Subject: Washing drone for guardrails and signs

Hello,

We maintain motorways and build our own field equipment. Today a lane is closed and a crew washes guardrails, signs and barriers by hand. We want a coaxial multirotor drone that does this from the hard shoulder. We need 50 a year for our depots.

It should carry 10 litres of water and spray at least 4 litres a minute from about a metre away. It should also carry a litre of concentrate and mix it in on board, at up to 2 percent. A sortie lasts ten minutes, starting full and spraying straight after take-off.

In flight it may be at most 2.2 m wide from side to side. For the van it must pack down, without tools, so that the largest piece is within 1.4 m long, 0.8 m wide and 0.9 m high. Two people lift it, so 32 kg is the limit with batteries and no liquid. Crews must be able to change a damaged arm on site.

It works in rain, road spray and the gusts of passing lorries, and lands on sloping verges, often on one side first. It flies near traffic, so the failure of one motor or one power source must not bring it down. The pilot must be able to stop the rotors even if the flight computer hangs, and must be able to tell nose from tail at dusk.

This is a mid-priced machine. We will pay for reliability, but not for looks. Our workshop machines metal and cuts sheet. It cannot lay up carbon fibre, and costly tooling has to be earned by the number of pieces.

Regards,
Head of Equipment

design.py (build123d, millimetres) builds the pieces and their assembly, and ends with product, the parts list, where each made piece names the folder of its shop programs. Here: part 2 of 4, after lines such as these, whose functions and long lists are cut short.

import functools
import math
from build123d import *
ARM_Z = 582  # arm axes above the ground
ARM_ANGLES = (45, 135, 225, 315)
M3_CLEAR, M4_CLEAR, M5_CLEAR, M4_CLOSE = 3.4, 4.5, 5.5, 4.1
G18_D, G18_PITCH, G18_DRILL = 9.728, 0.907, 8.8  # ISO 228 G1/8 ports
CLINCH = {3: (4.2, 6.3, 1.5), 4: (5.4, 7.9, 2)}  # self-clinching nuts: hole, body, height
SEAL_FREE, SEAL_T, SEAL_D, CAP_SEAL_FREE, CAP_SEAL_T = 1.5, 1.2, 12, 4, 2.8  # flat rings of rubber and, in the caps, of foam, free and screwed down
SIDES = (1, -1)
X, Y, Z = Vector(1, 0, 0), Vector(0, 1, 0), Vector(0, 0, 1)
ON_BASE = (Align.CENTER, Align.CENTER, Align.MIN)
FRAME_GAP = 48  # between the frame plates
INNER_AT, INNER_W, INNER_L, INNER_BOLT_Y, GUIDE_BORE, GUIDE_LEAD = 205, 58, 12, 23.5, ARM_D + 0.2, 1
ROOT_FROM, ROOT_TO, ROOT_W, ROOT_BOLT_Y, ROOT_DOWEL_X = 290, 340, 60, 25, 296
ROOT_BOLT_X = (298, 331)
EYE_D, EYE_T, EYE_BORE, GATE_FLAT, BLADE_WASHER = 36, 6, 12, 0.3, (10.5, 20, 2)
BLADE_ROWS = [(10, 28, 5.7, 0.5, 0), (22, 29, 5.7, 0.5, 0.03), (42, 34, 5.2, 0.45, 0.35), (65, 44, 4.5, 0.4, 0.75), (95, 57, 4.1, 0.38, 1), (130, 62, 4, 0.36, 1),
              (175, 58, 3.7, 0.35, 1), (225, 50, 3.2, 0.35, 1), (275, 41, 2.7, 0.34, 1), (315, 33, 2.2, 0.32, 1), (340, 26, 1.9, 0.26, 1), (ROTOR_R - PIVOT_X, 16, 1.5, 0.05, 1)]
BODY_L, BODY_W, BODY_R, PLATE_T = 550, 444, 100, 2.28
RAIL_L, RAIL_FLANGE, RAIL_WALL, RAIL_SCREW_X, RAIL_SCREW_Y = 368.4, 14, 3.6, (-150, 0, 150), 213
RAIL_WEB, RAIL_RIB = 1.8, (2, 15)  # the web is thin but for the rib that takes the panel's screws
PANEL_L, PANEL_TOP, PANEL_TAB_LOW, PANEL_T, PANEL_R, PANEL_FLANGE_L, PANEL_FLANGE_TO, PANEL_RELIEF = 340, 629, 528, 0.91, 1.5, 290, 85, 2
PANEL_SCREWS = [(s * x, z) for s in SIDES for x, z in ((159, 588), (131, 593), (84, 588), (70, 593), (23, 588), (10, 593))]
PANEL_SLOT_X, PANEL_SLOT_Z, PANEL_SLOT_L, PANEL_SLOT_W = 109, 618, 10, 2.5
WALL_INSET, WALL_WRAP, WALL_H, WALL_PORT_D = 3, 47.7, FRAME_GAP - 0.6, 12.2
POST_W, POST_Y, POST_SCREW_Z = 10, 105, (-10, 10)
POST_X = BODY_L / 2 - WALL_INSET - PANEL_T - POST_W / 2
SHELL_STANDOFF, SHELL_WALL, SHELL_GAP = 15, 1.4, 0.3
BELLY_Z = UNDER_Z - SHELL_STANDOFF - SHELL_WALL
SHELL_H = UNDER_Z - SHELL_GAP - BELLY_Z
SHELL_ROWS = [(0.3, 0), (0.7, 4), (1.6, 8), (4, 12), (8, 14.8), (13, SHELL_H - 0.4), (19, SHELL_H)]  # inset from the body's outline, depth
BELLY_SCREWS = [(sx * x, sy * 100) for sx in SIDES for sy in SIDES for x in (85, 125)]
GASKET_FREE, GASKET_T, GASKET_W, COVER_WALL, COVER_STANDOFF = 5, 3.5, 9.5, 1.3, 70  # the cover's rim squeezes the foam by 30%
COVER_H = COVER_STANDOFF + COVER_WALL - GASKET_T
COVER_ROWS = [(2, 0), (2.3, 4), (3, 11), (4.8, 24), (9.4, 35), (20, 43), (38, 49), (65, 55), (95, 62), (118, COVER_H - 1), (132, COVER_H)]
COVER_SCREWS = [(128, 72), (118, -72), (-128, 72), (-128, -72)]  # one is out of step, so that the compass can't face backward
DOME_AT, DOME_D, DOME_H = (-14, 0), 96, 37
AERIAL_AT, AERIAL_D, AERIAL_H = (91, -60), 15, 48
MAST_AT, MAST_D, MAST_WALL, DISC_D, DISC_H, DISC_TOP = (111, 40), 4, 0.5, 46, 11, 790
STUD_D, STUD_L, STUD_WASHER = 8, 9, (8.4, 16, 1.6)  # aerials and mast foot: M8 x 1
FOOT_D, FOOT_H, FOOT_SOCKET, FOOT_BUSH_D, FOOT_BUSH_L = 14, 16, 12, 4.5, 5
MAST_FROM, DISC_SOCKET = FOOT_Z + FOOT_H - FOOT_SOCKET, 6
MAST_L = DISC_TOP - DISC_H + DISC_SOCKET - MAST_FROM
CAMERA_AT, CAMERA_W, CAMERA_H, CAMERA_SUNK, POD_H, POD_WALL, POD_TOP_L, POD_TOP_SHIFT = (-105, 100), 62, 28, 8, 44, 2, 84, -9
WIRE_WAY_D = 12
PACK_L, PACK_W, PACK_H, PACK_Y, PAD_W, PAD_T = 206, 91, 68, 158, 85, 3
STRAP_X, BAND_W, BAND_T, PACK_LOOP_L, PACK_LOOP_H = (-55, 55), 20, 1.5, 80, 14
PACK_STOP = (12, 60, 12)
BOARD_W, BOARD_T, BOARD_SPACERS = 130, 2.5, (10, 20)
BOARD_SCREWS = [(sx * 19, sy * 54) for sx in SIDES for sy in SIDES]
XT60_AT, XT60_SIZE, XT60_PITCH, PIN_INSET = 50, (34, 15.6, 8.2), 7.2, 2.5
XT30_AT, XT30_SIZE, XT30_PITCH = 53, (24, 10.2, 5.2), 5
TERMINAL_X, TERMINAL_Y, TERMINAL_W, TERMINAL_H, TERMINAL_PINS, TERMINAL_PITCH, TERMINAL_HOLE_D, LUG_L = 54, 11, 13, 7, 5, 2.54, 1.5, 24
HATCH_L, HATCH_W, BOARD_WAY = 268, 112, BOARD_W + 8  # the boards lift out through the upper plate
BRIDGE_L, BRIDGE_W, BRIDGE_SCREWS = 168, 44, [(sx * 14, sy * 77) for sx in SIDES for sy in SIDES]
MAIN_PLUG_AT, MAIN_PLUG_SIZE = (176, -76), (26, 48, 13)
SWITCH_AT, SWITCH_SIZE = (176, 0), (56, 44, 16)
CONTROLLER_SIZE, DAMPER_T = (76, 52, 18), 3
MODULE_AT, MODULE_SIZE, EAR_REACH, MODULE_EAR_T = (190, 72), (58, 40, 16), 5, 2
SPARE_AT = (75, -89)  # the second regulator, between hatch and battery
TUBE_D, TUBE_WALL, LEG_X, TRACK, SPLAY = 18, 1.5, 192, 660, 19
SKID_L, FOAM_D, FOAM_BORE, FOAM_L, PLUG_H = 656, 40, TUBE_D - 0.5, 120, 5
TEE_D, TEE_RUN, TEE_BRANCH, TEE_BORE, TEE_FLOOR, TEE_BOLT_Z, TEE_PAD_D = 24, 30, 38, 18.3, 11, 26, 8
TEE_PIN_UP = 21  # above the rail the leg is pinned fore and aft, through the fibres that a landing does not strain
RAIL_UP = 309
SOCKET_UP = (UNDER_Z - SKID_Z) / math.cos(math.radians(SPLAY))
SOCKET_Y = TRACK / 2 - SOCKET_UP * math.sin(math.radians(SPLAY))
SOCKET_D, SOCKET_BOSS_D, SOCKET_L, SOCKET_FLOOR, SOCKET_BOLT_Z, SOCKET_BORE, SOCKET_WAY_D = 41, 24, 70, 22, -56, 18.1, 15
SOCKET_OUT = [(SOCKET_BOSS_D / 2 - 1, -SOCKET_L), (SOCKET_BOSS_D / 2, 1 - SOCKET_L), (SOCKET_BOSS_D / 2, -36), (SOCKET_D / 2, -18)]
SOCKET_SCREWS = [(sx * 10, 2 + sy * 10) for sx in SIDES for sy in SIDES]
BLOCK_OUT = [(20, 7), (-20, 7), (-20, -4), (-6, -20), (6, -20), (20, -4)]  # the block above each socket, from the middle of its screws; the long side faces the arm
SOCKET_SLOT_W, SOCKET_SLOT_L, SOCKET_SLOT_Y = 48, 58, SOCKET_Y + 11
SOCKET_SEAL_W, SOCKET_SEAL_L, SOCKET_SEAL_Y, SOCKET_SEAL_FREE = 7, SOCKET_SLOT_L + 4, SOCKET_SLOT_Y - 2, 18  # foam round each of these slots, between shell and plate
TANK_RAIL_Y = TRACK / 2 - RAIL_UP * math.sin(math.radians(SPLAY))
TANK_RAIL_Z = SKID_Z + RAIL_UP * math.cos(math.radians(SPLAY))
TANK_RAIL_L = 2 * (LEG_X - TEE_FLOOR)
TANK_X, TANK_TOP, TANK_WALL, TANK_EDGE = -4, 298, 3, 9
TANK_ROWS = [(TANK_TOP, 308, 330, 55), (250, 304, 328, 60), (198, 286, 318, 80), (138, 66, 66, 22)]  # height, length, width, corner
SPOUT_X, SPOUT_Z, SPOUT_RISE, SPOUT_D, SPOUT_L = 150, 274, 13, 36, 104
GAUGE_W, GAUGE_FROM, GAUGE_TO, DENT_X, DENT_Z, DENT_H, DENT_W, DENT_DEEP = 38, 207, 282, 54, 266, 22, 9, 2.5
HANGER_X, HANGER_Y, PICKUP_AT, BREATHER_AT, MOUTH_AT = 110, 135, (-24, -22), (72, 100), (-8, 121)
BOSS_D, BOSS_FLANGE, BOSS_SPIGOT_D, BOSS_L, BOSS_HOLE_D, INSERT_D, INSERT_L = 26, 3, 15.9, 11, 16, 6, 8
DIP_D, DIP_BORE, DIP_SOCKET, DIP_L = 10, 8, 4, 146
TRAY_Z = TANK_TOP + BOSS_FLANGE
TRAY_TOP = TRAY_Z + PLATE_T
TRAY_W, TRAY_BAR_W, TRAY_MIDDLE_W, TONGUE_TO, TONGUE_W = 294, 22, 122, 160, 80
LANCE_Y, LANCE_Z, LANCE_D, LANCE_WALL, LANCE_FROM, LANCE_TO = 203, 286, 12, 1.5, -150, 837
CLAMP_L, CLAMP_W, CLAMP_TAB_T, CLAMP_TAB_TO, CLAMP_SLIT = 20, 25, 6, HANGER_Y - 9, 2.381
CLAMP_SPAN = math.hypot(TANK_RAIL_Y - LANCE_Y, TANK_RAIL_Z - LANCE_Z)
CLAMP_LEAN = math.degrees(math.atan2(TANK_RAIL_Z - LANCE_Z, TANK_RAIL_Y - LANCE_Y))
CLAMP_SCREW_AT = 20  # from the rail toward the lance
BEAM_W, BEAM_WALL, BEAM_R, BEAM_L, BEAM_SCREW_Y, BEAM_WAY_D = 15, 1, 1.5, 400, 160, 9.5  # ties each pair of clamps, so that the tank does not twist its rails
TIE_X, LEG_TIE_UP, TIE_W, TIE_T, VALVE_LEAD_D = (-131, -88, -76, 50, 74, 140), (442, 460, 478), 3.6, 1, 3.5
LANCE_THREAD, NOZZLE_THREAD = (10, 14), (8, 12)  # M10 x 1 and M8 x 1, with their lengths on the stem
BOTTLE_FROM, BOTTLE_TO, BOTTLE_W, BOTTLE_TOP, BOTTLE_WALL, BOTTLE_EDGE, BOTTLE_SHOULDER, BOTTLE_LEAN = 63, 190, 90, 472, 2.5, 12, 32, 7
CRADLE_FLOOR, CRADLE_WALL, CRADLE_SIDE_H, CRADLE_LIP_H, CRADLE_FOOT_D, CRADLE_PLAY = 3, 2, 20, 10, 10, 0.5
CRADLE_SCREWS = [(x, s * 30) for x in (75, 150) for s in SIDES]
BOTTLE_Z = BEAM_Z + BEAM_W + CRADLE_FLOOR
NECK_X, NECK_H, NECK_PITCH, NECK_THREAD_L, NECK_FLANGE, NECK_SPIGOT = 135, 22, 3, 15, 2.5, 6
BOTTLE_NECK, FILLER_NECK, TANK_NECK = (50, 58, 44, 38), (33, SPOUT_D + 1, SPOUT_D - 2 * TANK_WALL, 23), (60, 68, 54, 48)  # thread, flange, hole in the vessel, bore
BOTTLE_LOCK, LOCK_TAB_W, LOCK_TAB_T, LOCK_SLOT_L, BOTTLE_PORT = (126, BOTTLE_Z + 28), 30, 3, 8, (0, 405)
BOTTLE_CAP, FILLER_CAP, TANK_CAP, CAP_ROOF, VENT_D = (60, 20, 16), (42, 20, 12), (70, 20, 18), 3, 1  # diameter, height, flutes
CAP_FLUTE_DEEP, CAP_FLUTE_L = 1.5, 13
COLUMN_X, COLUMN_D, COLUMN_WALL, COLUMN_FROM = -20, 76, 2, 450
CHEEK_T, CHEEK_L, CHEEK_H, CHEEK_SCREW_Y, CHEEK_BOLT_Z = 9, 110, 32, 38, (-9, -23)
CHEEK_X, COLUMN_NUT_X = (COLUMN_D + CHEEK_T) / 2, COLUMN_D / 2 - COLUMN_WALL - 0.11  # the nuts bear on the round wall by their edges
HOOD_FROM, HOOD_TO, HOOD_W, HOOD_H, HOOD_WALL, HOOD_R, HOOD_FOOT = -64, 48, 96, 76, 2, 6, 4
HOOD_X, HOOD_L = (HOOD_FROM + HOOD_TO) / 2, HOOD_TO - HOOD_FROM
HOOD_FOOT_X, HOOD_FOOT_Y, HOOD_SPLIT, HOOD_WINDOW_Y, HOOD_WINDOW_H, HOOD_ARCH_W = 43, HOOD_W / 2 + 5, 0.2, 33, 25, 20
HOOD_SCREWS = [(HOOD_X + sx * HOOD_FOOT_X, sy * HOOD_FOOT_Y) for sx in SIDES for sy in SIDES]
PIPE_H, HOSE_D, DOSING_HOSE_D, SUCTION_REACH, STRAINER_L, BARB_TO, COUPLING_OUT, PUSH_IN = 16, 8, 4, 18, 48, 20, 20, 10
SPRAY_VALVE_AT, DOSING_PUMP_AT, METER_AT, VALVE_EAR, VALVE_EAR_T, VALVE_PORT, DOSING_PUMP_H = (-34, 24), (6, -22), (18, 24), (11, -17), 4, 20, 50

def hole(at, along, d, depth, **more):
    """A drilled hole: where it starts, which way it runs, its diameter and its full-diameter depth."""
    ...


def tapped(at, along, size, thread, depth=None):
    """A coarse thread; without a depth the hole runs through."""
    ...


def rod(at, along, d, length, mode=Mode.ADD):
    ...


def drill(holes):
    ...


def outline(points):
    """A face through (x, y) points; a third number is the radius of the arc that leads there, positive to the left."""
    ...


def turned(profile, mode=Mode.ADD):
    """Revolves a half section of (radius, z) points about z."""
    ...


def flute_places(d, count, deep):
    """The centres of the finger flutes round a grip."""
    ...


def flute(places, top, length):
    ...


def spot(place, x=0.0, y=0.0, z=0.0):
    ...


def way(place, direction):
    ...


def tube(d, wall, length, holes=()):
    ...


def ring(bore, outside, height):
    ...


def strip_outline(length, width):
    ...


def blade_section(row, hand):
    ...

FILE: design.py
def blade(hand):
    """Origin on the pivot. Hand 1 lifts when it turns counter-clockwise, seen from above.
    Blades are weighed and paired within 0.2 g; each pair is balanced on its hub to 10 g mm, by sanding the heavier blade's underside."""
    with BuildPart() as part:
        loft([blade_section(row, hand) for row in BLADE_ROWS])
        turned([(0, -EYE_T / 2), (EYE_D / 2 - 0.1, -EYE_T / 2), (EYE_D / 2, 0.2), (EYE_D / 2 - 0.1, EYE_T / 2), (0, EYE_T / 2)])
        flat = GATE_FLAT - EYE_D / 2  # for a gate that is wide enough to pack the eye
        extrude(Plane.XZ * outline([(flat + 0.05, -EYE_T / 2), (flat, 0.2), (flat + 0.05, EYE_T / 2), (-EYE_D, EYE_T / 2), (-EYE_D, -EYE_T / 2)]), EYE_D / 4, both=True, mode=Mode.SUBTRACT)
        Cylinder(EYE_BORE / 2, EYE_T, mode=Mode.SUBTRACT)
    return part.part


def make_blade_ccw():
    return blade(1)


def make_blade_cw():
    return blade(-1)


# ================================================================ frame
def turn_by(angle, x, y):
    return tuple(Vector(x, y).rotate(Axis.Z, angle))[:2]


ARM_BOLTS = [(x, s * ROOT_BOLT_Y) for x in ROOT_BOLT_X for s in SIDES] + [(INNER_AT, s * INNER_BOLT_Y) for s in SIDES]
FRAME_BOLTS = [turn_by(a, x, y) for a in ARM_ANGLES for x, y in ARM_BOLTS]
RAIL_SCREWS = [(x, s * RAIL_SCREW_Y) for s in SIDES for x in RAIL_SCREW_X]
POSTS = [(sx * POST_X, sy * POST_Y) for sx in SIDES for sy in SIDES]
CHEEK_SCREWS = [(COLUMN_X + sx * CHEEK_X, sy * CHEEK_SCREW_Y) for sx in SIDES for sy in SIDES]
LEG_SCREWS = [(sx * LEG_X + x, sy * (SOCKET_Y + y)) for sy in SIDES for sx in SIDES for x, y in SOCKET_SCREWS]
BLOCK_BOLTS = [(x, y) for x, y in LEG_SCREWS if abs(x) > LEG_X or abs(y) < SOCKET_Y]  # through both plates
SHORT_LEG_SCREWS = [at for at in LEG_SCREWS if at not in BLOCK_BOLTS]  # one in each socket lies under the arm
VALVE_WAY = (-168, -104)
WIRE_WAYS = [(COLUMN_X, 0), CAMERA_AT, VALVE_WAY]
MODULE_SCREWS = [(s * (x + e * (size[0] / 2 + EAR_REACH)), s * y) for (x, y), size in ((MODULE_AT, MODULE_SIZE), (MAIN_PLUG_AT, MAIN_PLUG_SIZE), (SWITCH_AT, SWITCH_SIZE)) for s in SIDES for e in SIDES]
MODULE_SCREWS += [(SPARE_AT[0] + e * (MODULE_SIZE[0] / 2 + EAR_REACH), SPARE_AT[1]) for e in SIDES]
UPPER_PLATE_NUTS = MODULE_SCREWS + BRIDGE_SCREWS


def body_plan(inset=0.0):
    with BuildSketch() as sketch:
        RectangleRounded(BODY_L - 2 * inset, BODY_W - 2 * inset, max(BODY_R - inset, 0) if inset < 25 else 75 - 0.45 * (inset - 25))
    return sketch.sketch


def plate_outline():
    """What both frame plates share: the body's outline with an ear over each arm root, and the holes of side rails and posts."""
    with BuildSketch() as sketch:
        add(body_plan())
        with PolarLocations(ROOT_TO - 40, len(ARM_ANGLES), ARM_ANGLES[0]):
            RectangleRounded(80, ROOT_W + 4, 3)
        for places, d in ((POSTS, M4_CLEAR), (RAIL_SCREWS, M3_CLEAR)):
            with Locations(places):
                Circle(d / 2, mode=Mode.SUBTRACT)
        for x, y, length, width in ((142, 187, 46, 30), (240, 140, 36, 48)):  # lightening windows
            with Locations([(sx * x, sy * y) for sx in SIDES for sy in SIDES]):
                RectangleRounded(length, width, 10, mode=Mode.SUBTRACT)
    return sketch.sketch


def lower_plate_outline():
    with BuildSketch() as sketch:
        add(plate_outline())
        for places, d in ((BELLY_SCREWS + CHEEK_SCREWS + LEG_SCREWS, M4_CLEAR), (FRAME_BOLTS, CLINCH[4][0]), (BOARD_SCREWS, CLINCH[3][0]), (WIRE_WAYS, WIRE_WAY_D)):
            with Locations(places):
                Circle(d / 2, mode=Mode.SUBTRACT)
        with Locations([(x, sy * PACK_Y + e * (PACK_W + BAND_T) / 2) for x in STRAP_X for sy in SIDES for e in SIDES]):
            SlotOverall(BAND_W + 5, 3.5, mode=Mode.SUBTRACT)
        for x, y, length, width in ((215, 0, 70, 170), (125, 0, 80, 140), (0, PACK_Y, 76, 80), (0, 83, 140, 34)):  # lightening windows
            with Locations([(s * x, s * y) for s in SIDES]):
                RectangleRounded(length, width, 14, mode=Mode.SUBTRACT)
    return sketch.sketch


def make_lower_plate():
    with BuildPart() as part:
        extrude(lower_plate_outline(), PLATE_T)
    return part.part


def upper_plate_outline():
    with BuildSketch() as sketch:
        add(plate_outline())
        for places, d in ((FRAME_BOLTS + COVER_SCREWS + BLOCK_BOLTS, M4_CLEAR), (UPPER_PLATE_NUTS, CLINCH[3][0])):
            with Locations(places):
                Circle(d / 2, mode=Mode.SUBTRACT)
        for length, width in ((HATCH_L, HATCH_W), (BOARD_WAY, BOARD_WAY)):
            RectangleRounded(length, width, 12, mode=Mode.SUBTRACT)
        for x, y, length, width, r in ((0, PACK_Y, PACK_L + 12, PACK_W + 8, 6), (238, -30, 40, 130, 14), (*MAIN_PLUG_AT, 24, 56, 8), (*SWITCH_AT, 44, 30, 8), (*MODULE_AT, 46, 28, 8)):  # battery bays and lightening windows
            with Locations([(s * x, s * y) for s in SIDES]):
                RectangleRounded(length, width, r, mode=Mode.SUBTRACT)
    return sketch.sketch


def make_upper_plate():
    with BuildPart() as part:
        extrude(upper_plate_outline(), PLATE_T)
    return part.part


def bridge_outline():
    with BuildSketch() as sketch:
        Rectangle(BRIDGE_W, BRIDGE_L)
        Rectangle(CONTROLLER_SIZE[0] + 2, CONTROLLER_SIZE[1] + 2)
        fillet(sketch.vertices(), 5)
        with Locations(BRIDGE_SCREWS):
            Circle(M3_CLEAR / 2, mode=Mode.SUBTRACT)
    return sketch.sketch


def make_controller_bridge():
    """Carries the flight controller across the hatch."""
    with BuildPart() as part:
        extrude(bridge_outline(), PLATE_T)
    return part.part


RAIL_HOLES = [*(tapped((x, 0, z - ARM_Z), Y, 3, RAIL_WALL) for x, z in PANEL_SCREWS),
              *(tapped((x, BODY_W / 2 - RAIL_SCREW_Y, s * FRAME_GAP / 2), -s * Z, 3, RAIL_WALL) for x in RAIL_SCREW_X for s in SIDES)]


def rail_section():
    with BuildSketch() as sketch:
        Rectangle(RAIL_FLANGE, FRAME_GAP, align=(Align.MIN, Align.CENTER))
        with Locations((RAIL_WEB, 0)):
            Rectangle(RAIL_FLANGE, FRAME_GAP - 2 * RAIL_WALL, align=(Align.MIN, Align.CENTER), mode=Mode.SUBTRACT)
        with Locations((0, RAIL_RIB[0])):
            Rectangle(RAIL_WALL, RAIL_RIB[1] - RAIL_RIB[0], align=(Align.MIN, Align.MIN))
    return sketch.sketch


def make_side_rail():
    """A channel between the plates, its back at the origin."""
    with BuildPart() as part:
        extrude(Plane.YZ * rail_section(), RAIL_L / 2, both=True)
        drill(RAIL_HOLES)
    return part.part


PANEL_FLANGE = BODY_W / 2 - PANEL_FLANGE_TO
PANEL_FLANGE_HOLES = [*((x, BODY_W / 2 + y, M4_CLEAR) for x, y in BELLY_SCREWS if y < 0), (-CAMERA_AT[0], BODY_W / 2 - CAMERA_AT[1], 2 * WIRE_WAY_D)]


def panel_face():
    """The upright face from the end of the bend, with a tab each side of the flange."""
    with BuildSketch() as sketch:
        with Locations((0, PANEL_TAB_LOW - BELLY_Z)):
            Rectangle(PANEL_L, PANEL_TOP - PANEL_TAB_LOW, align=(Align.CENTER, Align.MIN))
        fillet(sketch.vertices(), 2)
        with Locations((0, PANEL_R)):
            Rectangle(PANEL_FLANGE_L + 2 * PANEL_RELIEF, 40, align=(Align.CENTER, Align.MAX), mode=Mode.SUBTRACT)
        with Locations([(s * (PANEL_FLANGE_L + PANEL_RELIEF) / 2, PANEL_R) for s in SIDES]):
            SlotCenterToCenter(2, PANEL_RELIEF, rotation=90, mode=Mode.SUBTRACT)
        with Locations([(x, z - BELLY_Z) for x, z in PANEL_SCREWS]):
            Circle(M3_CLEAR / 2 + 0.2, mode=Mode.SUBTRACT)
        with Locations((PANEL_SLOT_X, PANEL_SLOT_Z - BELLY_Z)):
            SlotOverall(PANEL_SLOT_L, PANEL_SLOT_W, mode=Mode.SUBTRACT)
            SlotCenterPoint((0, -PANEL_SLOT_L / 2 + PANEL_SLOT_W / 2), (0, -0.5), PANEL_SLOT_W - 0.5, mode=Mode.SUBTRACT)
    return sketch.sketch


def make_side_panel():
    """Origin at the inside corner of its bend; the flange runs in under the belly."""
    with BuildPart() as part:
        extrude(Plane.XZ * panel_face(), PANEL_T, dir=-Y)
        flange = outline([(PANEL_FLANGE, 0), (PANEL_R, 0), (0, PANEL_R, -PANEL_R), (-PANEL_T, PANEL_R), (PANEL_R, -PANEL_T, PANEL_R + PANEL_T), (PANEL_FLANGE, -PANEL_T)])
        extrude(Plane.YZ * flange, PANEL_FLANGE_L / 2, both=True)
        drill([hole((x, y, 0), -Z, d, PANEL_T) for x, y, d in PANEL_FLANGE_HOLES])
    return part.part


WALL_R, WALL_HALF = BODY_R - WALL_INSET - PANEL_T, BODY_W / 2 - BODY_R
WALL_HOLES = [*((s * POST_Y, z, M3_CLEAR) for s in SIDES for z in POST_SCREW_Z), (0, 0, WALL_PORT_D)]


def make_end_wall():
    """The splash wall between two arms; origin amid its inner face. A bead of silicone closes its seams with the plates, and the root clamps' slits."""
    c, s = math.cos(math.radians(WALL_WRAP)), math.sin(math.radians(WALL_WRAP))
    outer = WALL_R + PANEL_T
    with BuildPart() as part:
        plan = outline([(0, -WALL_HALF), (0, WALL_HALF), (WALL_R * (c - 1), WALL_HALF + WALL_R * s, WALL_R), (outer * c - WALL_R, WALL_HALF + outer * s), (PANEL_T, WALL_HALF, -outer),
                        (PANEL_T, -WALL_HALF), (outer * c - WALL_R, -WALL_HALF - outer * s, -outer), (WALL_R * (c - 1), -WALL_HALF - WALL_R * s), (0, -WALL_HALF, WALL_R)][1:])
        extrude(plan, WALL_H / 2, both=True)
        drill([hole((0, y, z), X, d, PANEL_T) for y, z, d in WALL_HOLES])
    return part.part


POST_HOLES = [*(tapped((0, 0, s * FRAME_GAP / 2), -s * Z, 4, 7, 9) for s in SIDES), *(tapped((POST_W / 2, 0, z), -X, 3, POST_W) for z in POST_SCREW_Z)]


def make_post():
    with BuildPart() as part:
        Box(POST_W, POST_W, FRAME_GAP)
        drill(POST_HOLES)
    return part.part


# ================================================================ shells (origin amid the rim, opening down)
def inside_rows(rows, wall):
    """The rows of a formed skin's inner face."""
    out = []
    for k, (inset, z) in enumerate(rows):
        before, after = rows[max(k - 1, 0)], rows[min(k + 1, len(rows) - 1)]
        slope = 0 if k == len(rows) - 1 else math.atan2(after[1] - before[1], after[0] - before[0])
        out.append((inset + wall * math.sin(slope), z - wall * math.cos(slope) * (k > 0)))
    return out


def plans(rows):
    return [Plane.XY.offset(z) * body_plan(inset) for inset, z in rows]


def formed_skin(rows, wall):
    loft(plans(rows))
    loft(plans(inside_rows(rows, wall)), mode=Mode.SUBTRACT)


COVER_HOLES = [*(hole((x, y, COVER_H), -Z, M4_CLEAR + 0.5, 3) for x, y in COVER_SCREWS), *(hole((x, y, COVER_H), -Z, STUD_D + 0.5, 3) for x, y in (DOME_AT, AERIAL_AT, MAST_AT))]


def make_top_cover():
    with BuildPart() as part:
        formed_skin(COVER_ROWS, COVER_WALL)
        drill(COVER_HOLES)
    return part.part


def gasket_outline():
    with BuildSketch() as sketch:
        add(body_plan(0.2))
        add(body_plan(0.2 + GASKET_W), mode=Mode.SUBTRACT)
        with Locations(RAIL_SCREWS + POSTS + FRAME_BOLTS):
            Circle(4.3, mode=Mode.SUBTRACT)
    return sketch.sketch


def make_cover_gasket():
    """Soft semi-closed EPDM foam, 5 kPa at a quarter's squeeze, which the thin cover can press."""
    with BuildPart() as part:
        extrude(gasket_outline(), GASKET_FREE)
    return part.part


SHELL_HOLES = [(x, -y, d) for places, d in ((BELLY_SCREWS + CHEEK_SCREWS, M4_CLEAR + 0.5), (WIRE_WAYS, WIRE_WAY_D)) for x, y in places]


def socket_slots():
    with BuildSketch() as sketch:
        with Locations([(sx * LEG_X, sy * SOCKET_SLOT_Y) for sx in SIDES for sy in SIDES]):
            SlotOverall(SOCKET_SLOT_L, SOCKET_SLOT_W, rotation=90)
    return sketch.sketch


def socket_seal_outline():
    with BuildSketch() as sketch:
        SlotOverall(SOCKET_SEAL_L + 2 * SOCKET_SEAL_W, SOCKET_SLOT_W + 2 * SOCKET_SEAL_W, rotation=90)
        SlotOverall(SOCKET_SEAL_L, SOCKET_SLOT_W, rotation=90, mode=Mode.SUBTRACT)
    return sketch.sketch


def make_socket_seal():
    with BuildPart() as part:
        extrude(socket_seal_outline(), SOCKET_SEAL_FREE)
    return part.part


def make_lower_shell():
    with BuildPart() as part:
        formed_skin(SHELL_ROWS, SHELL_WALL)
        extrude(Plane.XY.offset(SHELL_H) * socket_slots(), 6, dir=-Z, mode=Mode.SUBTRACT)
        drill([hole((x, y, SHELL_H), -Z, d, 3) for x, y, d in SHELL_HOLES])
    return part.part


# ================================================================ aerials, camera and electrics
def make_dome_antenna():
    with BuildPart() as part:
        turned([(2, -STUD_L), (STUD_D / 2, -STUD_L), (STUD_D / 2, 0), (DOME_D / 2, 0), (DOME_D / 2, 3), (0, DOME_H, 51), (0, 0), (2, 0)])
    return part.part


def make_stub_aerial():
    with BuildPart() as part:
        turned([(0, -STUD_L), (STUD_D / 2, -STUD_L), (STUD_D / 2, 0), (AERIAL_D / 2, 0), (AERIAL_D / 2, AERIAL_H - 2), (AERIAL_D / 2 - 2, AERIAL_H, 2), (0, AERIAL_H)])
    return part.part


def make_disc_antenna():
    with BuildPart() as part:
        turned([(MAST_D / 2 + 0.05, 0), (6, 0), (10, 3), (DISC_D / 2, 5), (DISC_D / 2, 8), (DISC_D / 2 - 6, DISC_H), (0, DISC_H), (0, DISC_SOCKET), (MAST_D / 2 + 0.05, DISC_SOCKET)])
    return part.part


def make_mast():
    return tube(MAST_D, MAST_WALL, MAST_L)


FOOT_STUD = [(STUD_D / 2 - 0.6, -STUD_L), (STUD_D / 2, 0.6 - STUD_L), (STUD_D / 2, -1.6), (STUD_D / 2 - 0.7, -1.6), (STUD_D / 2 - 0.7, 0), (FOOT_D / 2, 0)]
FOOT_OUT = [(FOOT_D / 2 - 3, FOOT_H), (FOOT_D / 2, 5), (FOOT_D / 2, 0)]


def make_mast_foot():
    with BuildPart() as part:
        turned([(0, -STUD_L), *FOOT_STUD, *FOOT_OUT[1::-1], (0, FOOT_H)])
        drill([hole((0, 0, FOOT_H), -Z, MAST_D + 0.1, FOOT_SOCKET), hole((0, 0, FOOT_H), -Z, MAST_D - 1, FOOT_H + STUD_L), hole((0, 0, -STUD_L), Z, FOOT_BUSH_D, FOOT_BUSH_L)])
    return part.part


CAMERA_SCREW_Z = CAMERA_SUNK / 2 - POD_H
CAMERA_HOLES = [tapped((0, s * CAMERA_W / 2, -CAMERA_SUNK / 2), -s * Y, 3, 7.5) for s in SIDES]
POD_SCREW_X = [x - CAMERA_AT[0] for x, y in BELLY_SCREWS if x < 0 < y]


def make_camera_mount():
    """Origin amid its two screws under the belly."""
    mouth = CAMERA_W + 0.4
    with BuildPart() as part:
        for wall, roof, mode in ((POD_WALL, 0, Mode.ADD), (0, -3, Mode.SUBTRACT)):
            for z, shift, length in ((roof, POD_TOP_SHIFT, POD_TOP_L), (-22, POD_TOP_SHIFT, POD_TOP_L), (CAMERA_SUNK + 2 - POD_H, 0, mouth), (-POD_H, 0, mouth)):
                with BuildSketch(Plane.XY.offset(z)):
                    with Locations((shift, 0)):
                        RectangleRounded(length + 2 * wall, mouth + 2 * wall, 8 + wall)
            loft(ruled=True, mode=mode)
        drill([*(hole((x, 0, 0), -Z, M4_CLEAR, 3) for x in POD_SCREW_X), hole((0, 0, 0), -Z, WIRE_WAY_D, 3),
               *(hole((0, s * mouth / 2, CAMERA_SCREW_Z), s * Y, M3_CLEAR, POD_WALL) for s in SIDES)])
    return part.part


def make_camera():
    with BuildPart() as part:
        with BuildSketch():
            RectangleRounded(CAMERA_W, CAMERA_W, 8)
        extrude(amount=-CAMERA_H)
        chamfer(part.edges().group_by(Axis.Z)[0], 4)
        for s in SIDES:
            rod((CAMERA_W / 2, s * 11, -CAMERA_SUNK - 8), X, 13, 2)
        drill(CAMERA_HOLES)
    return part.part


def cased(size, r, eared=True):
    """A bought module: a rounded case, with an ear for a screw at each end."""
    ears = [(s * (size[0] / 2 + EAR_REACH), 0) for s in SIDES if eared]
    with BuildPart() as part:
        with BuildSketch():
            RectangleRounded(size[0], size[1], r)
        extrude(amount=size[2])
        chamfer(part.edges().group_by(Axis.Z)[-1], r / 3)
        if ears:
            with BuildSketch():
                SlotCenterPoint((0, 0), ears[0], 9)
            extrude(amount=MODULE_EAR_T)
            drill([hole((x, y, 0), Z, M3_CLEAR, MODULE_EAR_T) for x, y in ears])
    return part.part


def pad_outline(length, width):
    with BuildSketch() as sketch:
        RectangleRounded(length, width, 5)
    return sketch.sketch


def make_battery_pad():
    with BuildPart() as part:
        extrude(pad_outline(PACK_L, PAD_W), PAD_T)
    return part.part


def make_damping_pad():
    with BuildPart() as part:
        extrude(pad_outline(*CONTROLLER_SIZE[:2]), DAMPER_T)
    return part.part


def make_battery_stop():
    with BuildPart() as part:
        extrude(strip_outline(*PACK_STOP[:2]), PACK_STOP[2])
    return part.part


def make_battery():
    with BuildPart() as part:
        Box(PACK_L, PACK_W, PACK_H, align=ON_BASE)
        fillet(part.edges().filter_by(Axis.X), 4)
        with BuildSketch(Plane.XZ):
            for shrink, mode in ((0, Mode.ADD), (BAND_T, Mode.SUBTRACT)):
                with Locations((0, PACK_H)):
                    RectangleRounded(PACK_LOOP_L - 2 * shrink, 2 * (PACK_LOOP_H - shrink), PACK_LOOP_H - 2 - shrink, mode=mode)
        extrude(amount=BAND_W / 2, both=True)
    return part.part


def make_battery_strap():
    """Round the pack, its pad and the lower plate; origin on the plate."""
    with BuildPart() as part:
        with BuildSketch(Plane.YZ):
            for grow, mode in ((BAND_T, Mode.ADD), (0, Mode.SUBTRACT)):
                with Locations((0, (PAD_T + PACK_H - PLATE_T) / 2)):
                    RectangleRounded(PACK_W + 2 * grow, PAD_T + PACK_H + PLATE_T + 2 * grow, 1 + grow, mode=mode)
        extrude(amount=BAND_W / 2, both=True)
    return part.part


def board_outline():
    with BuildSketch() as sketch:
        RegularPolygon(BOARD_W / 2, 8, major_radius=False, rotation=22.5)
    return sketch.sketch


def make_distribution_board():
    with BuildPart() as part:
        extrude(board_outline(), BOARD_T)
        with BuildSketch():
            with Locations(BOARD_SCREWS):
                Circle(3.2 / 2)
            with PolarLocations(XT60_AT + PIN_INSET, len(ARM_ANGLES), ARM_ANGLES[0]), GridLocations(0, XT60_PITCH, 1, 2):
                Circle(2.7 / 2)
            with Locations((-XT30_AT - PIN_INSET, 0)), GridLocations(0, XT30_PITCH, 1, 2):
                Circle(1.9 / 2)
            with Locations([(TERMINAL_X, s * TERMINAL_Y) for s in SIDES]), GridLocations(TERMINAL_PITCH, TERMINAL_PITCH, TERMINAL_PINS, TERMINAL_PINS):
                Circle(TERMINAL_HOLE_D / 2)
        extrude(amount=BOARD_T, mode=Mode.SUBTRACT)
    return part.part


def mated_plug(size):
    """Origin under the socket's back."""
    # The soldered socket and the keyed plug that pulls out of it are drawn as one
    with BuildPart() as part:
        Box(*size, align=(Align.MIN, Align.CENTER, Align.MIN))
        chamfer(part.edges().filter_by(Axis.X).group_by(Axis.Y)[0], size[2] / 4)
    return part.part


def make_battery_terminal():
    with BuildPart() as part:
        Box(TERMINAL_W, TERMINAL_W, TERMINAL_H, align=ON_BASE)
        rod((0, 0, TERMINAL_H), Z, 14, 6)
        rod((0, 0, TERMINAL_H), X, 9, LUG_L)
    return part.part


def panel_fitting(head_h, tail):
    """A switch or vent for a 12 mm hole, M12 x 1."""
    with BuildPart() as part:
        turned([(0, -tail), (6, -tail), (6, 0), (8, 0), (8, head_h - 1), (7, head_h), (0, head_h)])
    return part.part


# ================================================================ landing gear
def cross_hole(z, d, across=Y, width=TUBE_D):
    return hole(Vector(0, 0, z) + across * (width / 2), -across, d, width)


LEG_L = SOCKET_UP - SOCKET_FLOOR - TEE_FLOOR
LEG_HOLES = [cross_hole(TEE_BOLT_Z - TEE_FLOOR, M3_CLEAR), cross_hole(RAIL_UP + TEE_PIN_UP - TEE_FLOOR, M3_CLEAR, X), cross_hole(SOCKET_UP + SOCKET_BOLT_Z - TEE_FLOOR, M4_CLEAR, X)]
TANK_RAIL_HOLES = [*(cross_hole(z, M3_CLEAR) for z in (TEE_BOLT_Z - TEE_FLOOR, TANK_RAIL_L - TEE_BOLT_Z + TEE_FLOOR)),
                   *(cross_hole(TANK_RAIL_L / 2 + s * HANGER_X, M3_CLEAR, X.rotate(Axis.Z, CLAMP_LEAN - SPLAY)) for s in SIDES)]
SKID_HOLES = [cross_hole(SKID_L / 2 + s * LEG_X, M3_CLEAR) for s in SIDES]


def make_leg():
    return tube(TUBE_D, TUBE_WALL, LEG_L, LEG_HOLES)


def make_tank_rail():
    return tube(TUBE_D, TUBE_WALL, TANK_RAIL_L, TANK_RAIL_HOLES)


def make_skid():
    return tube(TUBE_D, TUBE_WALL, SKID_L, SKID_HOLES)


def make_skid_sleeve():
    return ring(FOAM_BORE, FOAM_D, FOAM_L)


def make_skid_plug():
    with BuildPart() as part:
        r = TUBE_D / 2 - TUBE_WALL + 0.3
        turned([(0, -12), (r - 1, -12), (r, -10), (r, 0), (TUBE_D / 2 + 1, 0), (TUBE_D / 2 + 1, 1), (0, PLUG_H, 15)])
    return part.part


TEE_PAD_W = TEE_D + 6
RUN_PIN, RAIL_RUN_PIN, BRANCH_PIN = ((0, 0, 0), Y), ((TEE_PIN_UP, 0, 0), Z), ((0, 0, TEE_BOLT_Z), Y)  # where each bolt lies, and along what


def tee(run_to, run_pin):
    """The run lies along x, the branch along z."""
    pins = [(Vector(at) - along * (TEE_PAD_W / 2), along) for at, along in (run_pin, BRANCH_PIN)]
    with BuildPart() as part:
        rod((-TEE_RUN / 2, 0, 0), X, TEE_D, TEE_RUN / 2 + run_to)
        rod((0, 0, 0), Z, TEE_D - 0.4, TEE_BRANCH)
        for start, along in pins:
            rod(start, along, TEE_PAD_D, TEE_PAD_W)
        drill([hole((-TEE_RUN / 2, 0, 0), X, TEE_BORE, TEE_RUN / 2 + run_to), hole((0, 0, TEE_FLOOR), Z, TEE_BORE, TEE_BRANCH), *(hole(start, along, M3_CLEAR, TEE_PAD_W) for start, along in pins)])
    return part.part


def make_tee():
    return tee(TEE_RUN / 2, RUN_PIN)


def make_rail_tee():
    return tee(TEE_PIN_UP + 7, RAIL_RUN_PIN)


SOCKET_FACE = Rot(-SPLAY, 0, 0)  # the lower plate, seen from the leg
SOCKET_HOLES = [tapped(spot(SOCKET_FACE, x, y), way(SOCKET_FACE, -Z), 4, 9, 11) for x, y in SOCKET_SCREWS]
SOCKET_CROSS = [cross_hole(SOCKET_BOLT_Z, M4_CLEAR, X, SOCKET_BOSS_D)]
SOCKET_BLANK_TOP = 9


def make_leg_socket():
    """Origin where the leg's axis meets the lower plate."""
    with BuildPart() as part:
        turned([*SOCKET_OUT, (SOCKET_D / 2, SOCKET_BLANK_TOP), (SOCKET_WAY_D / 2, SOCKET_BLANK_TOP), (SOCKET_WAY_D / 2, -SOCKET_FLOOR), (SOCKET_BORE / 2, -SOCKET_FLOOR),
                (SOCKET_BORE / 2, 0.5 - SOCKET_L), (SOCKET_BORE / 2 + 0.5, -SOCKET_L)])
        split(bisect_by=Plane(SOCKET_FACE), keep=Keep.BOTTOM)
        drill(SOCKET_HOLES + SOCKET_CROSS)
    return part.part


BLOCK_HOLES = [hole((*turn_by(-45, x, y - 2), FRAME_GAP), -Z, M4_CLEAR, FRAME_GAP) for x, y in SOCKET_SCREWS if x > 0 or y < 0]


def make_socket_block():
    """Stands between the frame plates above a leg socket, and leads a landing's bending into both."""
    with BuildPart() as part:
        extrude(outline(BLOCK_OUT), FRAME_GAP, dir=Z)
        drill(BLOCK_HOLES)
    return part.part


# ================================================================ tank, bottle and their deck
SPOUT = Pos(SPOUT_X, 0, SPOUT_Z) * Rot(0, 90 - SPOUT_RISE, 0)
HANGERS = [(sx * HANGER_X, sy * HANGER_Y) for sy in SIDES for sx in SIDES]
TANK_BOTTOM = TANK_ROWS[-1][0]
TANK_HOLES = [*(hole((x, y, TANK_TOP), -Z, BOSS_HOLE_D, TANK_WALL + 1) for x, y in (*HANGERS, PICKUP_AT, BREATHER_AT)), hole((TANK_X, 0, TANK_BOTTOM), Z, BOSS_HOLE_D, TANK_WALL + 1),
              hole(spot(SPOUT, z=SPOUT_L), way(SPOUT, -Z), FILLER_NECK[2], NECK_SPIGOT + 2, angle=180), hole((*MOUTH_AT, TANK_TOP), -Z, TANK_NECK[2], TANK_WALL + 1, angle=180)]


@functools.cache
def tank_form(wall=0.0):
    """The tank as the mould has it or, with a wall, the room inside."""
    (top, *_), _, (crease, *_), (bottom, *_) = TANK_ROWS
    with BuildPart() as part:
        for (z, length, width, r), lift, narrow in zip(TANK_ROWS, (-1, 0, 0.6, 1), (1, 1, 1, 0.27)):
            with BuildSketch(Plane.XY.offset(z + lift * wall)):
                with Locations((TANK_X, 0)):
                    RectangleRounded(length - 2 * narrow * wall, width - 2 * narrow * wall, r - narrow * wall)
        loft(ruled=True)
        for z, r in ((top - wall, TANK_EDGE), (crease + 0.6 * wall, TANK_EDGE + 3)):
            fillet(part.edges().filter_by_position(Axis.Z, z - 0.1, z + 0.1), r - wall)
        rod(spot(SPOUT, z=-25), way(SPOUT, Z), SPOUT_D - 2 * wall, SPOUT_L + 25 - wall)
        fillet(part.edges(Select.NEW), 1 + wall)
        for s in SIDES:
            for x, z, w, h in ((0, (GAUGE_FROM + GAUGE_TO) / 2, GAUGE_W, GAUGE_TO - GAUGE_FROM), *((e * DENT_X, DENT_Z, DENT_W, DENT_H) for e in SIDES)):
                for y, grow in ((TANK_ROWS[1][2] / 2 - DENT_DEEP - wall, wall / 2), (TANK_ROWS[0][2] / 2 + 1 - wall, wall / 2 + 3)):
                    with BuildSketch(Plane.XZ.offset(-s * y)):
                        with Locations((TANK_X + x, z)):
                            RectangleRounded(w - 4 + 2 * grow, h - 4 + 2 * grow, 2 + grow)
                loft(mode=Mode.SUBTRACT)
    return part.part


def make_tank():
    with BuildPart() as part:
        add(tank_form())
        add(tank_form(TANK_WALL), mode=Mode.SUBTRACT)
        drill(TANK_HOLES)
    return part.part


BOTTLE_HOLES = [hole((BOTTLE_LOCK[0], BOTTLE_W / 2, BOTTLE_LOCK[1]), -Y, BOSS_HOLE_D, BOTTLE_WALL + 1), hole((BOTTLE_FROM, *BOTTLE_PORT), X, BOSS_HOLE_D, BOTTLE_WALL + 1),
                hole((NECK_X, 0, BOTTLE_TOP), -Z, BOTTLE_NECK[2], BOTTLE_WALL + 1, angle=180)]


@functools.cache
def bottle_form(wall=0.0):
    with BuildPart() as part:
        with BuildSketch(Plane.XZ) as side:
            knee = BOTTLE_PORT[1] + 15
            Polygon((BOTTLE_FROM + wall, BOTTLE_Z + wall), (BOTTLE_TO - wall, BOTTLE_Z + wall), (BOTTLE_TO - wall, BOTTLE_TOP - wall),
                    (BOTTLE_FROM + BOTTLE_LEAN + wall, BOTTLE_TOP - wall), (BOTTLE_FROM + wall, knee), align=None)
            corners = side.vertices().sort_by(Axis.Y)
            rear = [v for v in corners[2:] if v.X < NECK_X]
            fillet([v for v in corners if v not in rear], BOTTLE_EDGE + 2 - wall)
            fillet(side.vertices().filter_by(lambda v: v.X < NECK_X and v.Y > knee - 1), BOTTLE_SHOULDER - wall)
        extrude(amount=BOTTLE_W / 2 - wall, both=True)
        fillet([e for f in part.faces().filter_by(Plane.XZ) for e in f.edges()], BOTTLE_EDGE - wall)
    return part.part


def make_bottle():
    with BuildPart() as part:
        add(bottle_form())
        add(bottle_form(BOTTLE_WALL), mode=Mode.SUBTRACT)
        drill(BOTTLE_HOLES)
    return part.part

def make_bottle_cradle():
    """Lies on the front beam. With its thumb screw slack, the bottle lifts over the lip and draws out forward to be filled."""
    near, far, front = -BOTTLE_W / 2 - CRADLE_PLAY, BOTTLE_W / 2 + BOSS_FLANGE, BOTTLE_TO + CRADLE_PLAY
    low, (lock_x, lock_z) = BOTTLE_Z - CRADLE_FLOOR, BOTTLE_LOCK
    corner = (Align.MIN, Align.MIN, Align.MIN)
    with BuildPart() as part:
        with Locations((BOTTLE_FROM, near - CRADLE_WALL, low)):
            Box(front + CRADLE_WALL - BOTTLE_FROM, far - near + 2 * CRADLE_WALL, CRADLE_FLOOR + CRADLE_SIDE_H, align=corner)
        fillet(part.edges().filter_by(Axis.Y).group_by(Axis.X)[-1], 6)
        with BuildSketch(Plane.XZ.offset(-far)):
            with Locations((lock_x, low)):
                Rectangle(LOCK_TAB_W, lock_z + LOCK_SLOT_L - low, align=(Align.CENTER, Align.MIN))
            with Locations((lock_x, lock_z + LOCK_SLOT_L)):
                SlotCenterToCenter(2 * LOCK_SLOT_L, M5_CLEAR + 0.5, rotation=90, mode=Mode.SUBTRACT)
        extrude(amount=-LOCK_TAB_T)
        for z, to in ((BOTTLE_Z, front), (BOTTLE_Z + CRADLE_LIP_H, front + CRADLE_WALL)):
            with Locations((BOTTLE_FROM, near, z)):
                Box(to - BOTTLE_FROM, far - near, CRADLE_SIDE_H, align=corner, mode=Mode.SUBTRACT)
        with BuildSketch(Plane.XY.offset(low)):
            with Locations((BOTTLE_FROM + 21, 0), (BOTTLE_TO - 37, 0)):
                RectangleRounded(30, 40, 8)
        extrude(amount=CRADLE_FLOOR, mode=Mode.SUBTRACT)
        for x, y in CRADLE_SCREWS:
            rod((x, y, TRAY_TOP), Z, CRADLE_FOOT_D, low - TRAY_TOP)
            drill([hole((x, y, BOTTLE_Z), -Z, 6.5, BOTTLE_Z - TRAY_TOP - HOOD_FOOT), hole((x, y, TRAY_TOP), Z, M3_CLEAR, HOOD_FOOT)])
    return part.part


def cap_profile(size):
    d, h, _ = size
    return [(d / 2 - 0.5, CAP_ROOF - h), (d / 2, CAP_ROOF - h + 0.5), (d / 2, CAP_ROOF - 3), (d / 2 - 3, CAP_ROOF, 3)]


def screw_cap(size, thread_d, vent=0):
    """Origin amid the face that presses the seal on the neck."""
    with BuildPart() as part:
        turned([*cap_profile(size), (vent / 2, CAP_ROOF), (vent / 2, 0), (thread_d / 2, 0), (thread_d / 2, CAP_ROOF - size[1])])
        flute(flute_places(size[0], size[2], CAP_FLUTE_DEEP), CAP_ROOF, CAP_FLUTE_L)
    return part.part


def cap_seal(neck_size):
    """It snaps in behind the cap's thread."""
    return ring(neck_size[3], neck_size[0] - 0.2, CAP_SEAL_FREE)


def make_bottle_cap():
    """A pinhole lets air follow the additive."""
    return screw_cap(BOTTLE_CAP, BOTTLE_NECK[0], VENT_D)


def make_filler_cap():
    return screw_cap(FILLER_CAP, FILLER_NECK[0])


def make_tank_cap():
    return screw_cap(TANK_CAP, TANK_NECK[0])


def neck_profile(size):
    """From the mouth down the thread, its relief and the flange to the end of the spigot."""
    r, flange, spigot, relief = size[0] / 2, size[1] / 2, size[2] / 2 - 0.05, size[0] / 2 - 2
    return [(r - 2, NECK_H), (r, NECK_H - 2), (r, NECK_H - NECK_THREAD_L), (relief, NECK_H - NECK_THREAD_L), (relief, NECK_FLANGE), (flange, NECK_FLANGE),
            (flange, 0), (spigot, 0), (spigot, 0.5 - NECK_SPIGOT), (spigot - 0.5, -NECK_SPIGOT)]


def neck(size):
    """Spin-welded into a drilled hole; origin on the vessel's skin."""
    with BuildPart() as part:
        turned([(size[3] / 2, NECK_H), *neck_profile(size), (size[3] / 2, -NECK_SPIGOT)])
    return part.part


def make_bottle_neck():
    return neck(BOTTLE_NECK)


def make_filler_neck():
    return neck(FILLER_NECK)


def make_tank_neck():
    """The upright mouth, for a can or a funnel; the one in the nose takes a hose."""
    return neck(TANK_NECK)


BOSS_OUT = [(BOSS_SPIGOT_D / 2 - 0.5, -BOSS_L), (BOSS_SPIGOT_D / 2, 0.5 - BOSS_L), (BOSS_SPIGOT_D / 2, 0), (BOSS_D / 2, 0), (BOSS_D / 2, BOSS_FLANGE)]
BLIND_BOSS_HOLES = [hole((0, 0, BOSS_FLANGE), -Z, INSERT_D, INSERT_L + 1.5, blind=True)]
PORT_HOLES = [hole((0, 0, BOSS_FLANGE), -Z, G18_DRILL, BOSS_FLANGE + BOSS_L, tap=G18_D, tap_depth=8, pitch=G18_PITCH), hole((0, 0, -BOSS_L), Z, DIP_D, DIP_SOCKET)]


def boss(holes):
    """Spin-welded into a drilled hole; origin on the vessel's skin."""
    with BuildPart() as part:
        turned([(0, -BOSS_L), *BOSS_OUT, (0, BOSS_FLANGE)])
        drill(holes)
    return part.part


def make_hanger_boss():
    return boss(BLIND_BOSS_HOLES)


def make_port_boss():
    return boss(PORT_HOLES)


def make_dip_tube():
    return ring(DIP_BORE, DIP_D, DIP_L)


def make_strainer():
    """Origin on the suction tee's outlet, which its stem plugs into; the barrel unscrews for cleaning."""
    with BuildPart() as part:
        turned([(3, -10), (HOSE_D / 2, -10), (HOSE_D / 2, 12), (9, 12), (9, STRAINER_L - 8), (6.5, STRAINER_L - 8), (6.5, STRAINER_L), (3, STRAINER_L)])
    return part.part


def g18_stem(high=4):
    """The G1/8 stem and hexagon that the fittings share; origin on the face that seats, which holds their O-ring."""
    rod((0, 0, -6), Z, G18_D, 6)
    extrude(hex_face(12), high, dir=Z)


def hex_face(flats):
    with BuildSketch() as sketch:
        RegularPolygon(flats / 2, 6, major_radius=False)
    return sketch.sketch


def make_drain_cock():
    with BuildPart() as part:
        g18_stem()
        rod((0, 0, 4), Z, 8, 27)
        drill([hole((0, 0, -6), Z, 5, 16), hole((0, 0, 31), -Z, 4, 17)])
    return part.part


def make_breather():
    with BuildPart() as part:
        g18_stem()
        rod((0, 0, 4), Z, 13, 10)
        drill([hole((0, 0, -6), Z, 5, 17), hole((-7, 0, 8), X, 4, 14)])
    return part.part


PICKUP_H = TRAY_TOP + PIPE_H - TRAY_Z


SUCTION_HEX_H, SUCTION_TOP = 10, PICKUP_H + 16


def make_suction_tee():
    """The body swivels on the stem, whose hexagon stands above the deck; additive comes in at the top."""
    with BuildPart() as part:
        g18_stem(SUCTION_HEX_H)
        with Locations((0, 0, SUCTION_HEX_H)):
            Box(14, 14, PICKUP_H + 8 - SUCTION_HEX_H, align=ON_BASE)
        rod((0, 0, PICKUP_H), -Y, 13, SUCTION_REACH)
        rod((0, 0, PICKUP_H), Z, 9, SUCTION_TOP - PICKUP_H)
        drill([hole((0, 0, -6), Z, 6.5, PICKUP_H + 10), hole((0, 0, PICKUP_H), -Y, 6, SUCTION_REACH), hole((0, -SUCTION_REACH, PICKUP_H), Y, HOSE_D, PUSH_IN),
               hole((0, 0, SUCTION_TOP), -Z, DOSING_HOSE_D, SUCTION_TOP - PICKUP_H)])
    return part.part


def make_bottle_elbow():
    # The coupling's body and the elbow that unlatches from it are drawn as one
    with BuildPart() as part:
        g18_stem()
        rod((0, 0, 4), Z, 14, 9)
        rod((0, 0, 4), Z, 10, COUPLING_OUT + 1)
        rod((0, 0, COUPLING_OUT), X, 9, 14)
        rod((0, 0, 0), -Z, 3.2, BARB_TO)
        drill([hole((0, 0, -BARB_TO), Z, 2, BARB_TO + COUPLING_OUT + 1.5), hole((0, 0, COUPLING_OUT), X, 3, 14), hole((14, 0, COUPLING_OUT), -X, DOSING_HOSE_D, PUSH_IN)])
    return part.part


def inline_body():
    """The foot of a valve, meter or dosing pump, with two ears that are screwed down from above; origin under it."""
    Box(28, 24, PIPE_H + 8, align=ON_BASE)
    with BuildSketch() as ears:
        SlotCenterPoint((0, 0), VALVE_EAR, 8)
        with Locations([(s * VALVE_EAR[0], s * VALVE_EAR[1]) for s in SIDES]):
            Circle(M3_CLEAR / 2, mode=Mode.SUBTRACT)
    extrude(ears.sketch, VALVE_EAR_T)


def make_spray_valve():
    with BuildPart() as part:
        inline_body()
        rod((-VALVE_PORT, 0, PIPE_H), X, 14, 2 * VALVE_PORT)
        rod((0, 0, PIPE_H + 8), Z, 24, 32)
        drill([hole((-VALVE_PORT, 0, PIPE_H), X, HOSE_D / 2, 2 * VALVE_PORT), *(hole((s * VALVE_PORT, 0, PIPE_H), -s * X, HOSE_D, PUSH_IN) for s in SIDES)])
    return part.part


def make_dosing_pump():
    with BuildPart() as part:
        inline_body()
        rod((0, 0, PIPE_H), X, 10, VALVE_PORT)
        rod((0, 0, PIPE_H + 8), Z, 24, 20)
        rod((0, 0, PIPE_H), Z, 10, DOSING_PUMP_H - PIPE_H)
        drill([hole((0, 0, PIPE_H), X, 2, VALVE_PORT), hole((0, 0, PIPE_H - 1.5), Z, 3, DOSING_PUMP_H), hole((VALVE_PORT, 0, PIPE_H), -X, DOSING_HOSE_D, PUSH_IN), hole((0, 0, DOSING_PUMP_H), -Z, DOSING_HOSE_D, PUSH_IN)])
    return part.part


METER_INLET, METER_STEM = (HOOD_TO + 7.5 - METER_AT[0], -14), METER_AT[0] - SPRAY_VALVE_AT[0] - VALVE_PORT + PUSH_IN


def make_flow_meter():
    """Its stem plugs into the spray valve."""
    with BuildPart() as part:
        inline_body()
        rod((0, 0, PIPE_H), -X, HOSE_D, METER_STEM)
        rod((0, 0, PIPE_H + 8), Z, 32, 10)
        rod((0, 0, PIPE_H), X, 11, METER_INLET[0])
        rod((METER_INLET[0], 7, PIPE_H), -Y, 12, 7 - METER_INLET[1])
        drill([hole((-METER_STEM, 0, PIPE_H), X, 5.5, METER_STEM + METER_INLET[0]), hole((METER_INLET[0], 3, PIPE_H), -Y, 6, 3 - METER_INLET[1])])
    return part.part


DELIVERY_TEE_REACH = 22


def make_delivery_tee():
    """Origin on the valve's outlet, which its stem plugs into."""
    with BuildPart() as part:
        rod((10, 0, 0), -X, HOSE_D, 10 + DELIVERY_TEE_REACH)
        rod((-DELIVERY_TEE_REACH, -18, 0), Y, 14, 36)
        drill([hole((10, 0, 0), -X, 5, 10 + DELIVERY_TEE_REACH), hole((-DELIVERY_TEE_REACH, -18, 0), Y, 6, 36)])
    return part.part


VALVE_SCREWS = [(x + s * VALVE_EAR[0], y + s * VALVE_EAR[1]) for x, y in (SPRAY_VALVE_AT, DOSING_PUMP_AT, METER_AT) for s in SIDES]
DECK_NUTS = HOOD_SCREWS + VALVE_SCREWS + CRADLE_SCREWS


def deck_outline():
    with BuildSketch() as sketch:
        Rectangle(2 * HANGER_X, TRAY_MIDDLE_W)
        with Locations([(s * HANGER_X, 0) for s in SIDES]):
            Rectangle(TRAY_BAR_W, TRAY_W)
        Rectangle(TONGUE_TO, TONGUE_W, align=(Align.MIN, Align.CENTER))
        fillet(sketch.vertices(), 8)
        for x, length, width in ((-86, 34, 96), (88, 64, 44)):  # lightening windows
            with Locations((x, 0)):
                RectangleRounded(length, width, 12, mode=Mode.SUBTRACT)
        for places, d in ((HANGERS, M5_CLEAR), (DECK_NUTS, CLINCH[3][0]), ([PICKUP_AT], BOSS_D + 2)):
            with Locations(places):
                Circle(d / 2, mode=Mode.SUBTRACT)
    return sketch.sketch


def make_deck():
    with BuildPart() as part:
        extrude(deck_outline(), PLATE_T)
    return part.part


BEAM_HOLES = [hole((0, s * y, z), -Z, d, BEAM_WALL) for s in SIDES for y, screw in ((HANGER_Y, M5_CLEAR), (BEAM_SCREW_Y, M4_CLEAR)) for z, d in ((BEAM_W / 2, BEAM_WAY_D), (BEAM_WALL - BEAM_W / 2, screw))]


def make_tank_beam():
    """Its screws go in through the upper wall, and bear on the lower one."""
    with BuildPart() as part:
        with BuildSketch(Plane.XZ):
            for inset, mode in ((0, Mode.ADD), (BEAM_WALL, Mode.SUBTRACT)):
                RectangleRounded(BEAM_W - 2 * inset, BEAM_W - 2 * inset, BEAM_R - inset, mode=mode)
        extrude(amount=BEAM_L / 2, both=True)
        drill(BEAM_HOLES)
    return part.part


DOSING_WAY_X = BOTTLE_FROM - BOSS_FLANGE - COUPLING_OUT


def make_valve_hood():
    """One of two like halves, which draw off sideways from under the pump; origin amid both."""
    feet = [(s * HOOD_FOOT_X, -HOOD_FOOT_Y) for s in SIDES]
    with BuildPart() as part:
        with BuildSketch():
            RectangleRounded(HOOD_L, HOOD_W, HOOD_R)
        extrude(amount=HOOD_H)
        fillet(part.edges().group_by(Axis.Z)[-1], 3)
        with BuildSketch():
            with Locations(feet):
                SlotOverall(14, 9, rotation=90)
        extrude(amount=HOOD_FOOT)
        with BuildSketch():
            RectangleRounded(HOOD_L - 2 * HOOD_WALL, HOOD_W - 2 * HOOD_WALL, HOOD_R - HOOD_WALL)
        extrude(amount=HOOD_H - HOOD_WALL, mode=Mode.SUBTRACT)
        # Openings for the pipes, the valves' lead and the additive's hose
        with BuildSketch(Plane.YZ):
            RectangleRounded(2 * HOOD_WINDOW_Y, 2 * HOOD_WINDOW_H, 4)
        extrude(amount=HOOD_L, both=True, mode=Mode.SUBTRACT)
        with BuildSketch(Plane.XZ.offset(HOOD_W / 2)):
            with Locations((PICKUP_AT[0] - HOOD_X, 0)):
                SlotCenterToCenter(2 * PIPE_H, HOOD_ARCH_W, rotation=90)
        extrude(amount=2 * HOOD_WALL, both=True, mode=Mode.SUBTRACT)
        drill([*(hole((x, y, 0), Z, M3_CLEAR, HOOD_FOOT) for x, y in feet), *(hole((s * (DOSING_WAY_X - HOOD_X), 0, HOOD_H), -Z, 8, 3) for s in SIDES)])
        split(bisect_by=Plane.XZ.offset(HOOD_SPLIT))
    return part.part


LANCE_AT = (LANCE_Y - TANK_RAIL_Y, LANCE_Z - TANK_RAIL_Z)
CLAMP_AXIS = Rot(0, 0, CLAMP_LEAN + 180)  # x from the rail to the lance
TAB_LOW = TRAY_TOP - TANK_RAIL_Z
CLAMP_HOLES = [hole((HANGER_Y - TANK_RAIL_Y, TAB_LOW + CLAMP_TAB_T, 0), -Y, M5_CLEAR, CLAMP_TAB_T),
               tapped((BEAM_SCREW_Y - TANK_RAIL_Y, TAB_LOW + CLAMP_TAB_T, 0), -Y, 4, CLAMP_TAB_T),
               hole(spot(CLAMP_AXIS, 0, CLAMP_W / 2), way(CLAMP_AXIS, -Y), M3_CLEAR, CLAMP_W),
               hole(spot(CLAMP_AXIS, CLAMP_SCREW_AT, CLAMP_W / 2), way(CLAMP_AXIS, -Y), M4_CLEAR, CLAMP_W / 2),
               tapped(spot(CLAMP_AXIS, CLAMP_SCREW_AT, -CLAMP_SLIT / 2), way(CLAMP_AXIS, -Y), 4, 7.5, 9)]


def tank_clamp_outline():
    """Origin on the rail; the tab reaches in over the deck."""
    with BuildSketch() as sketch:
        with Locations(CLAMP_AXIS * Pos(CLAMP_SPAN / 2, 0)):
            SlotCenterToCenter(CLAMP_SPAN, CLAMP_W)
        with Locations((CLAMP_TAB_TO - TANK_RAIL_Y, TAB_LOW)):
            Rectangle(TANK_RAIL_Y - CLAMP_TAB_TO - 10, CLAMP_TAB_T, align=(Align.MIN, Align.MIN))
        with Locations(LANCE_AT):
            Rectangle(CLAMP_W / 2, TAB_LOW - LANCE_AT[1], align=(Align.MAX, Align.MIN))
        fillet(sketch.vertices().filter_by(lambda v: -60 < v.X < -CLAMP_W / 2 and TAB_LOW - 0.1 < v.Y < TAB_LOW + CLAMP_TAB_T + 0.1), 6)
    return sketch.sketch


def make_tank_clamp():
    """A bolt pins it to the rail; a screw across the slit pinches rail and lance."""
    with BuildPart() as part:
        extrude(tank_clamp_outline(), CLAMP_L / 2, both=True)
        drill([hole((0, 0, CLAMP_L / 2), -Z, TUBE_D, CLAMP_L), hole((*LANCE_AT, CLAMP_L / 2), -Z, LANCE_D, CLAMP_L), *CLAMP_HOLES])
        with Locations(CLAMP_AXIS):
            Box(CLAMP_SPAN + CLAMP_W, CLAMP_SLIT, CLAMP_L, align=(Align.MIN, Align.CENTER, Align.CENTER), mode=Mode.SUBTRACT)
    return part.part


def cable_tie(small_d, span):
    """Round a tube of the landing gear and, along x, a lance or a lead."""
    with BuildPart() as part:
        with BuildSketch() as loop:
            for grow, mode in ((TIE_T, Mode.ADD), (0, Mode.SUBTRACT)):
                add(belt_round(TUBE_D / 2 + grow, small_d / 2 + grow, span), mode=mode)
        extrude(loop.sketch, TIE_W / 2, both=True)
    return part.part


def belt_round(big, small, span):
    s = (big - small) / span
    c = math.sqrt(1 - s * s)
    return outline([(big * s, -big * c, big), (span + small * s, -small * c), (span + small * s, small * c, small), (big * s, big * c), (-big, 0, big)])


# ================================================================ lances
LANCE_L = LANCE_TO - LANCE_FROM
LANCE_HOLES = [hole((0, 0, LANCE_L), -Z, LANCE_THREAD[0] - 1, LANCE_THREAD[1] + 5, tap=LANCE_THREAD[0], tap_depth=LANCE_THREAD[1] + 2, pitch=1)]


def make_lance():
    return tube(LANCE_D, LANCE_WALL, LANCE_L, LANCE_HOLES)
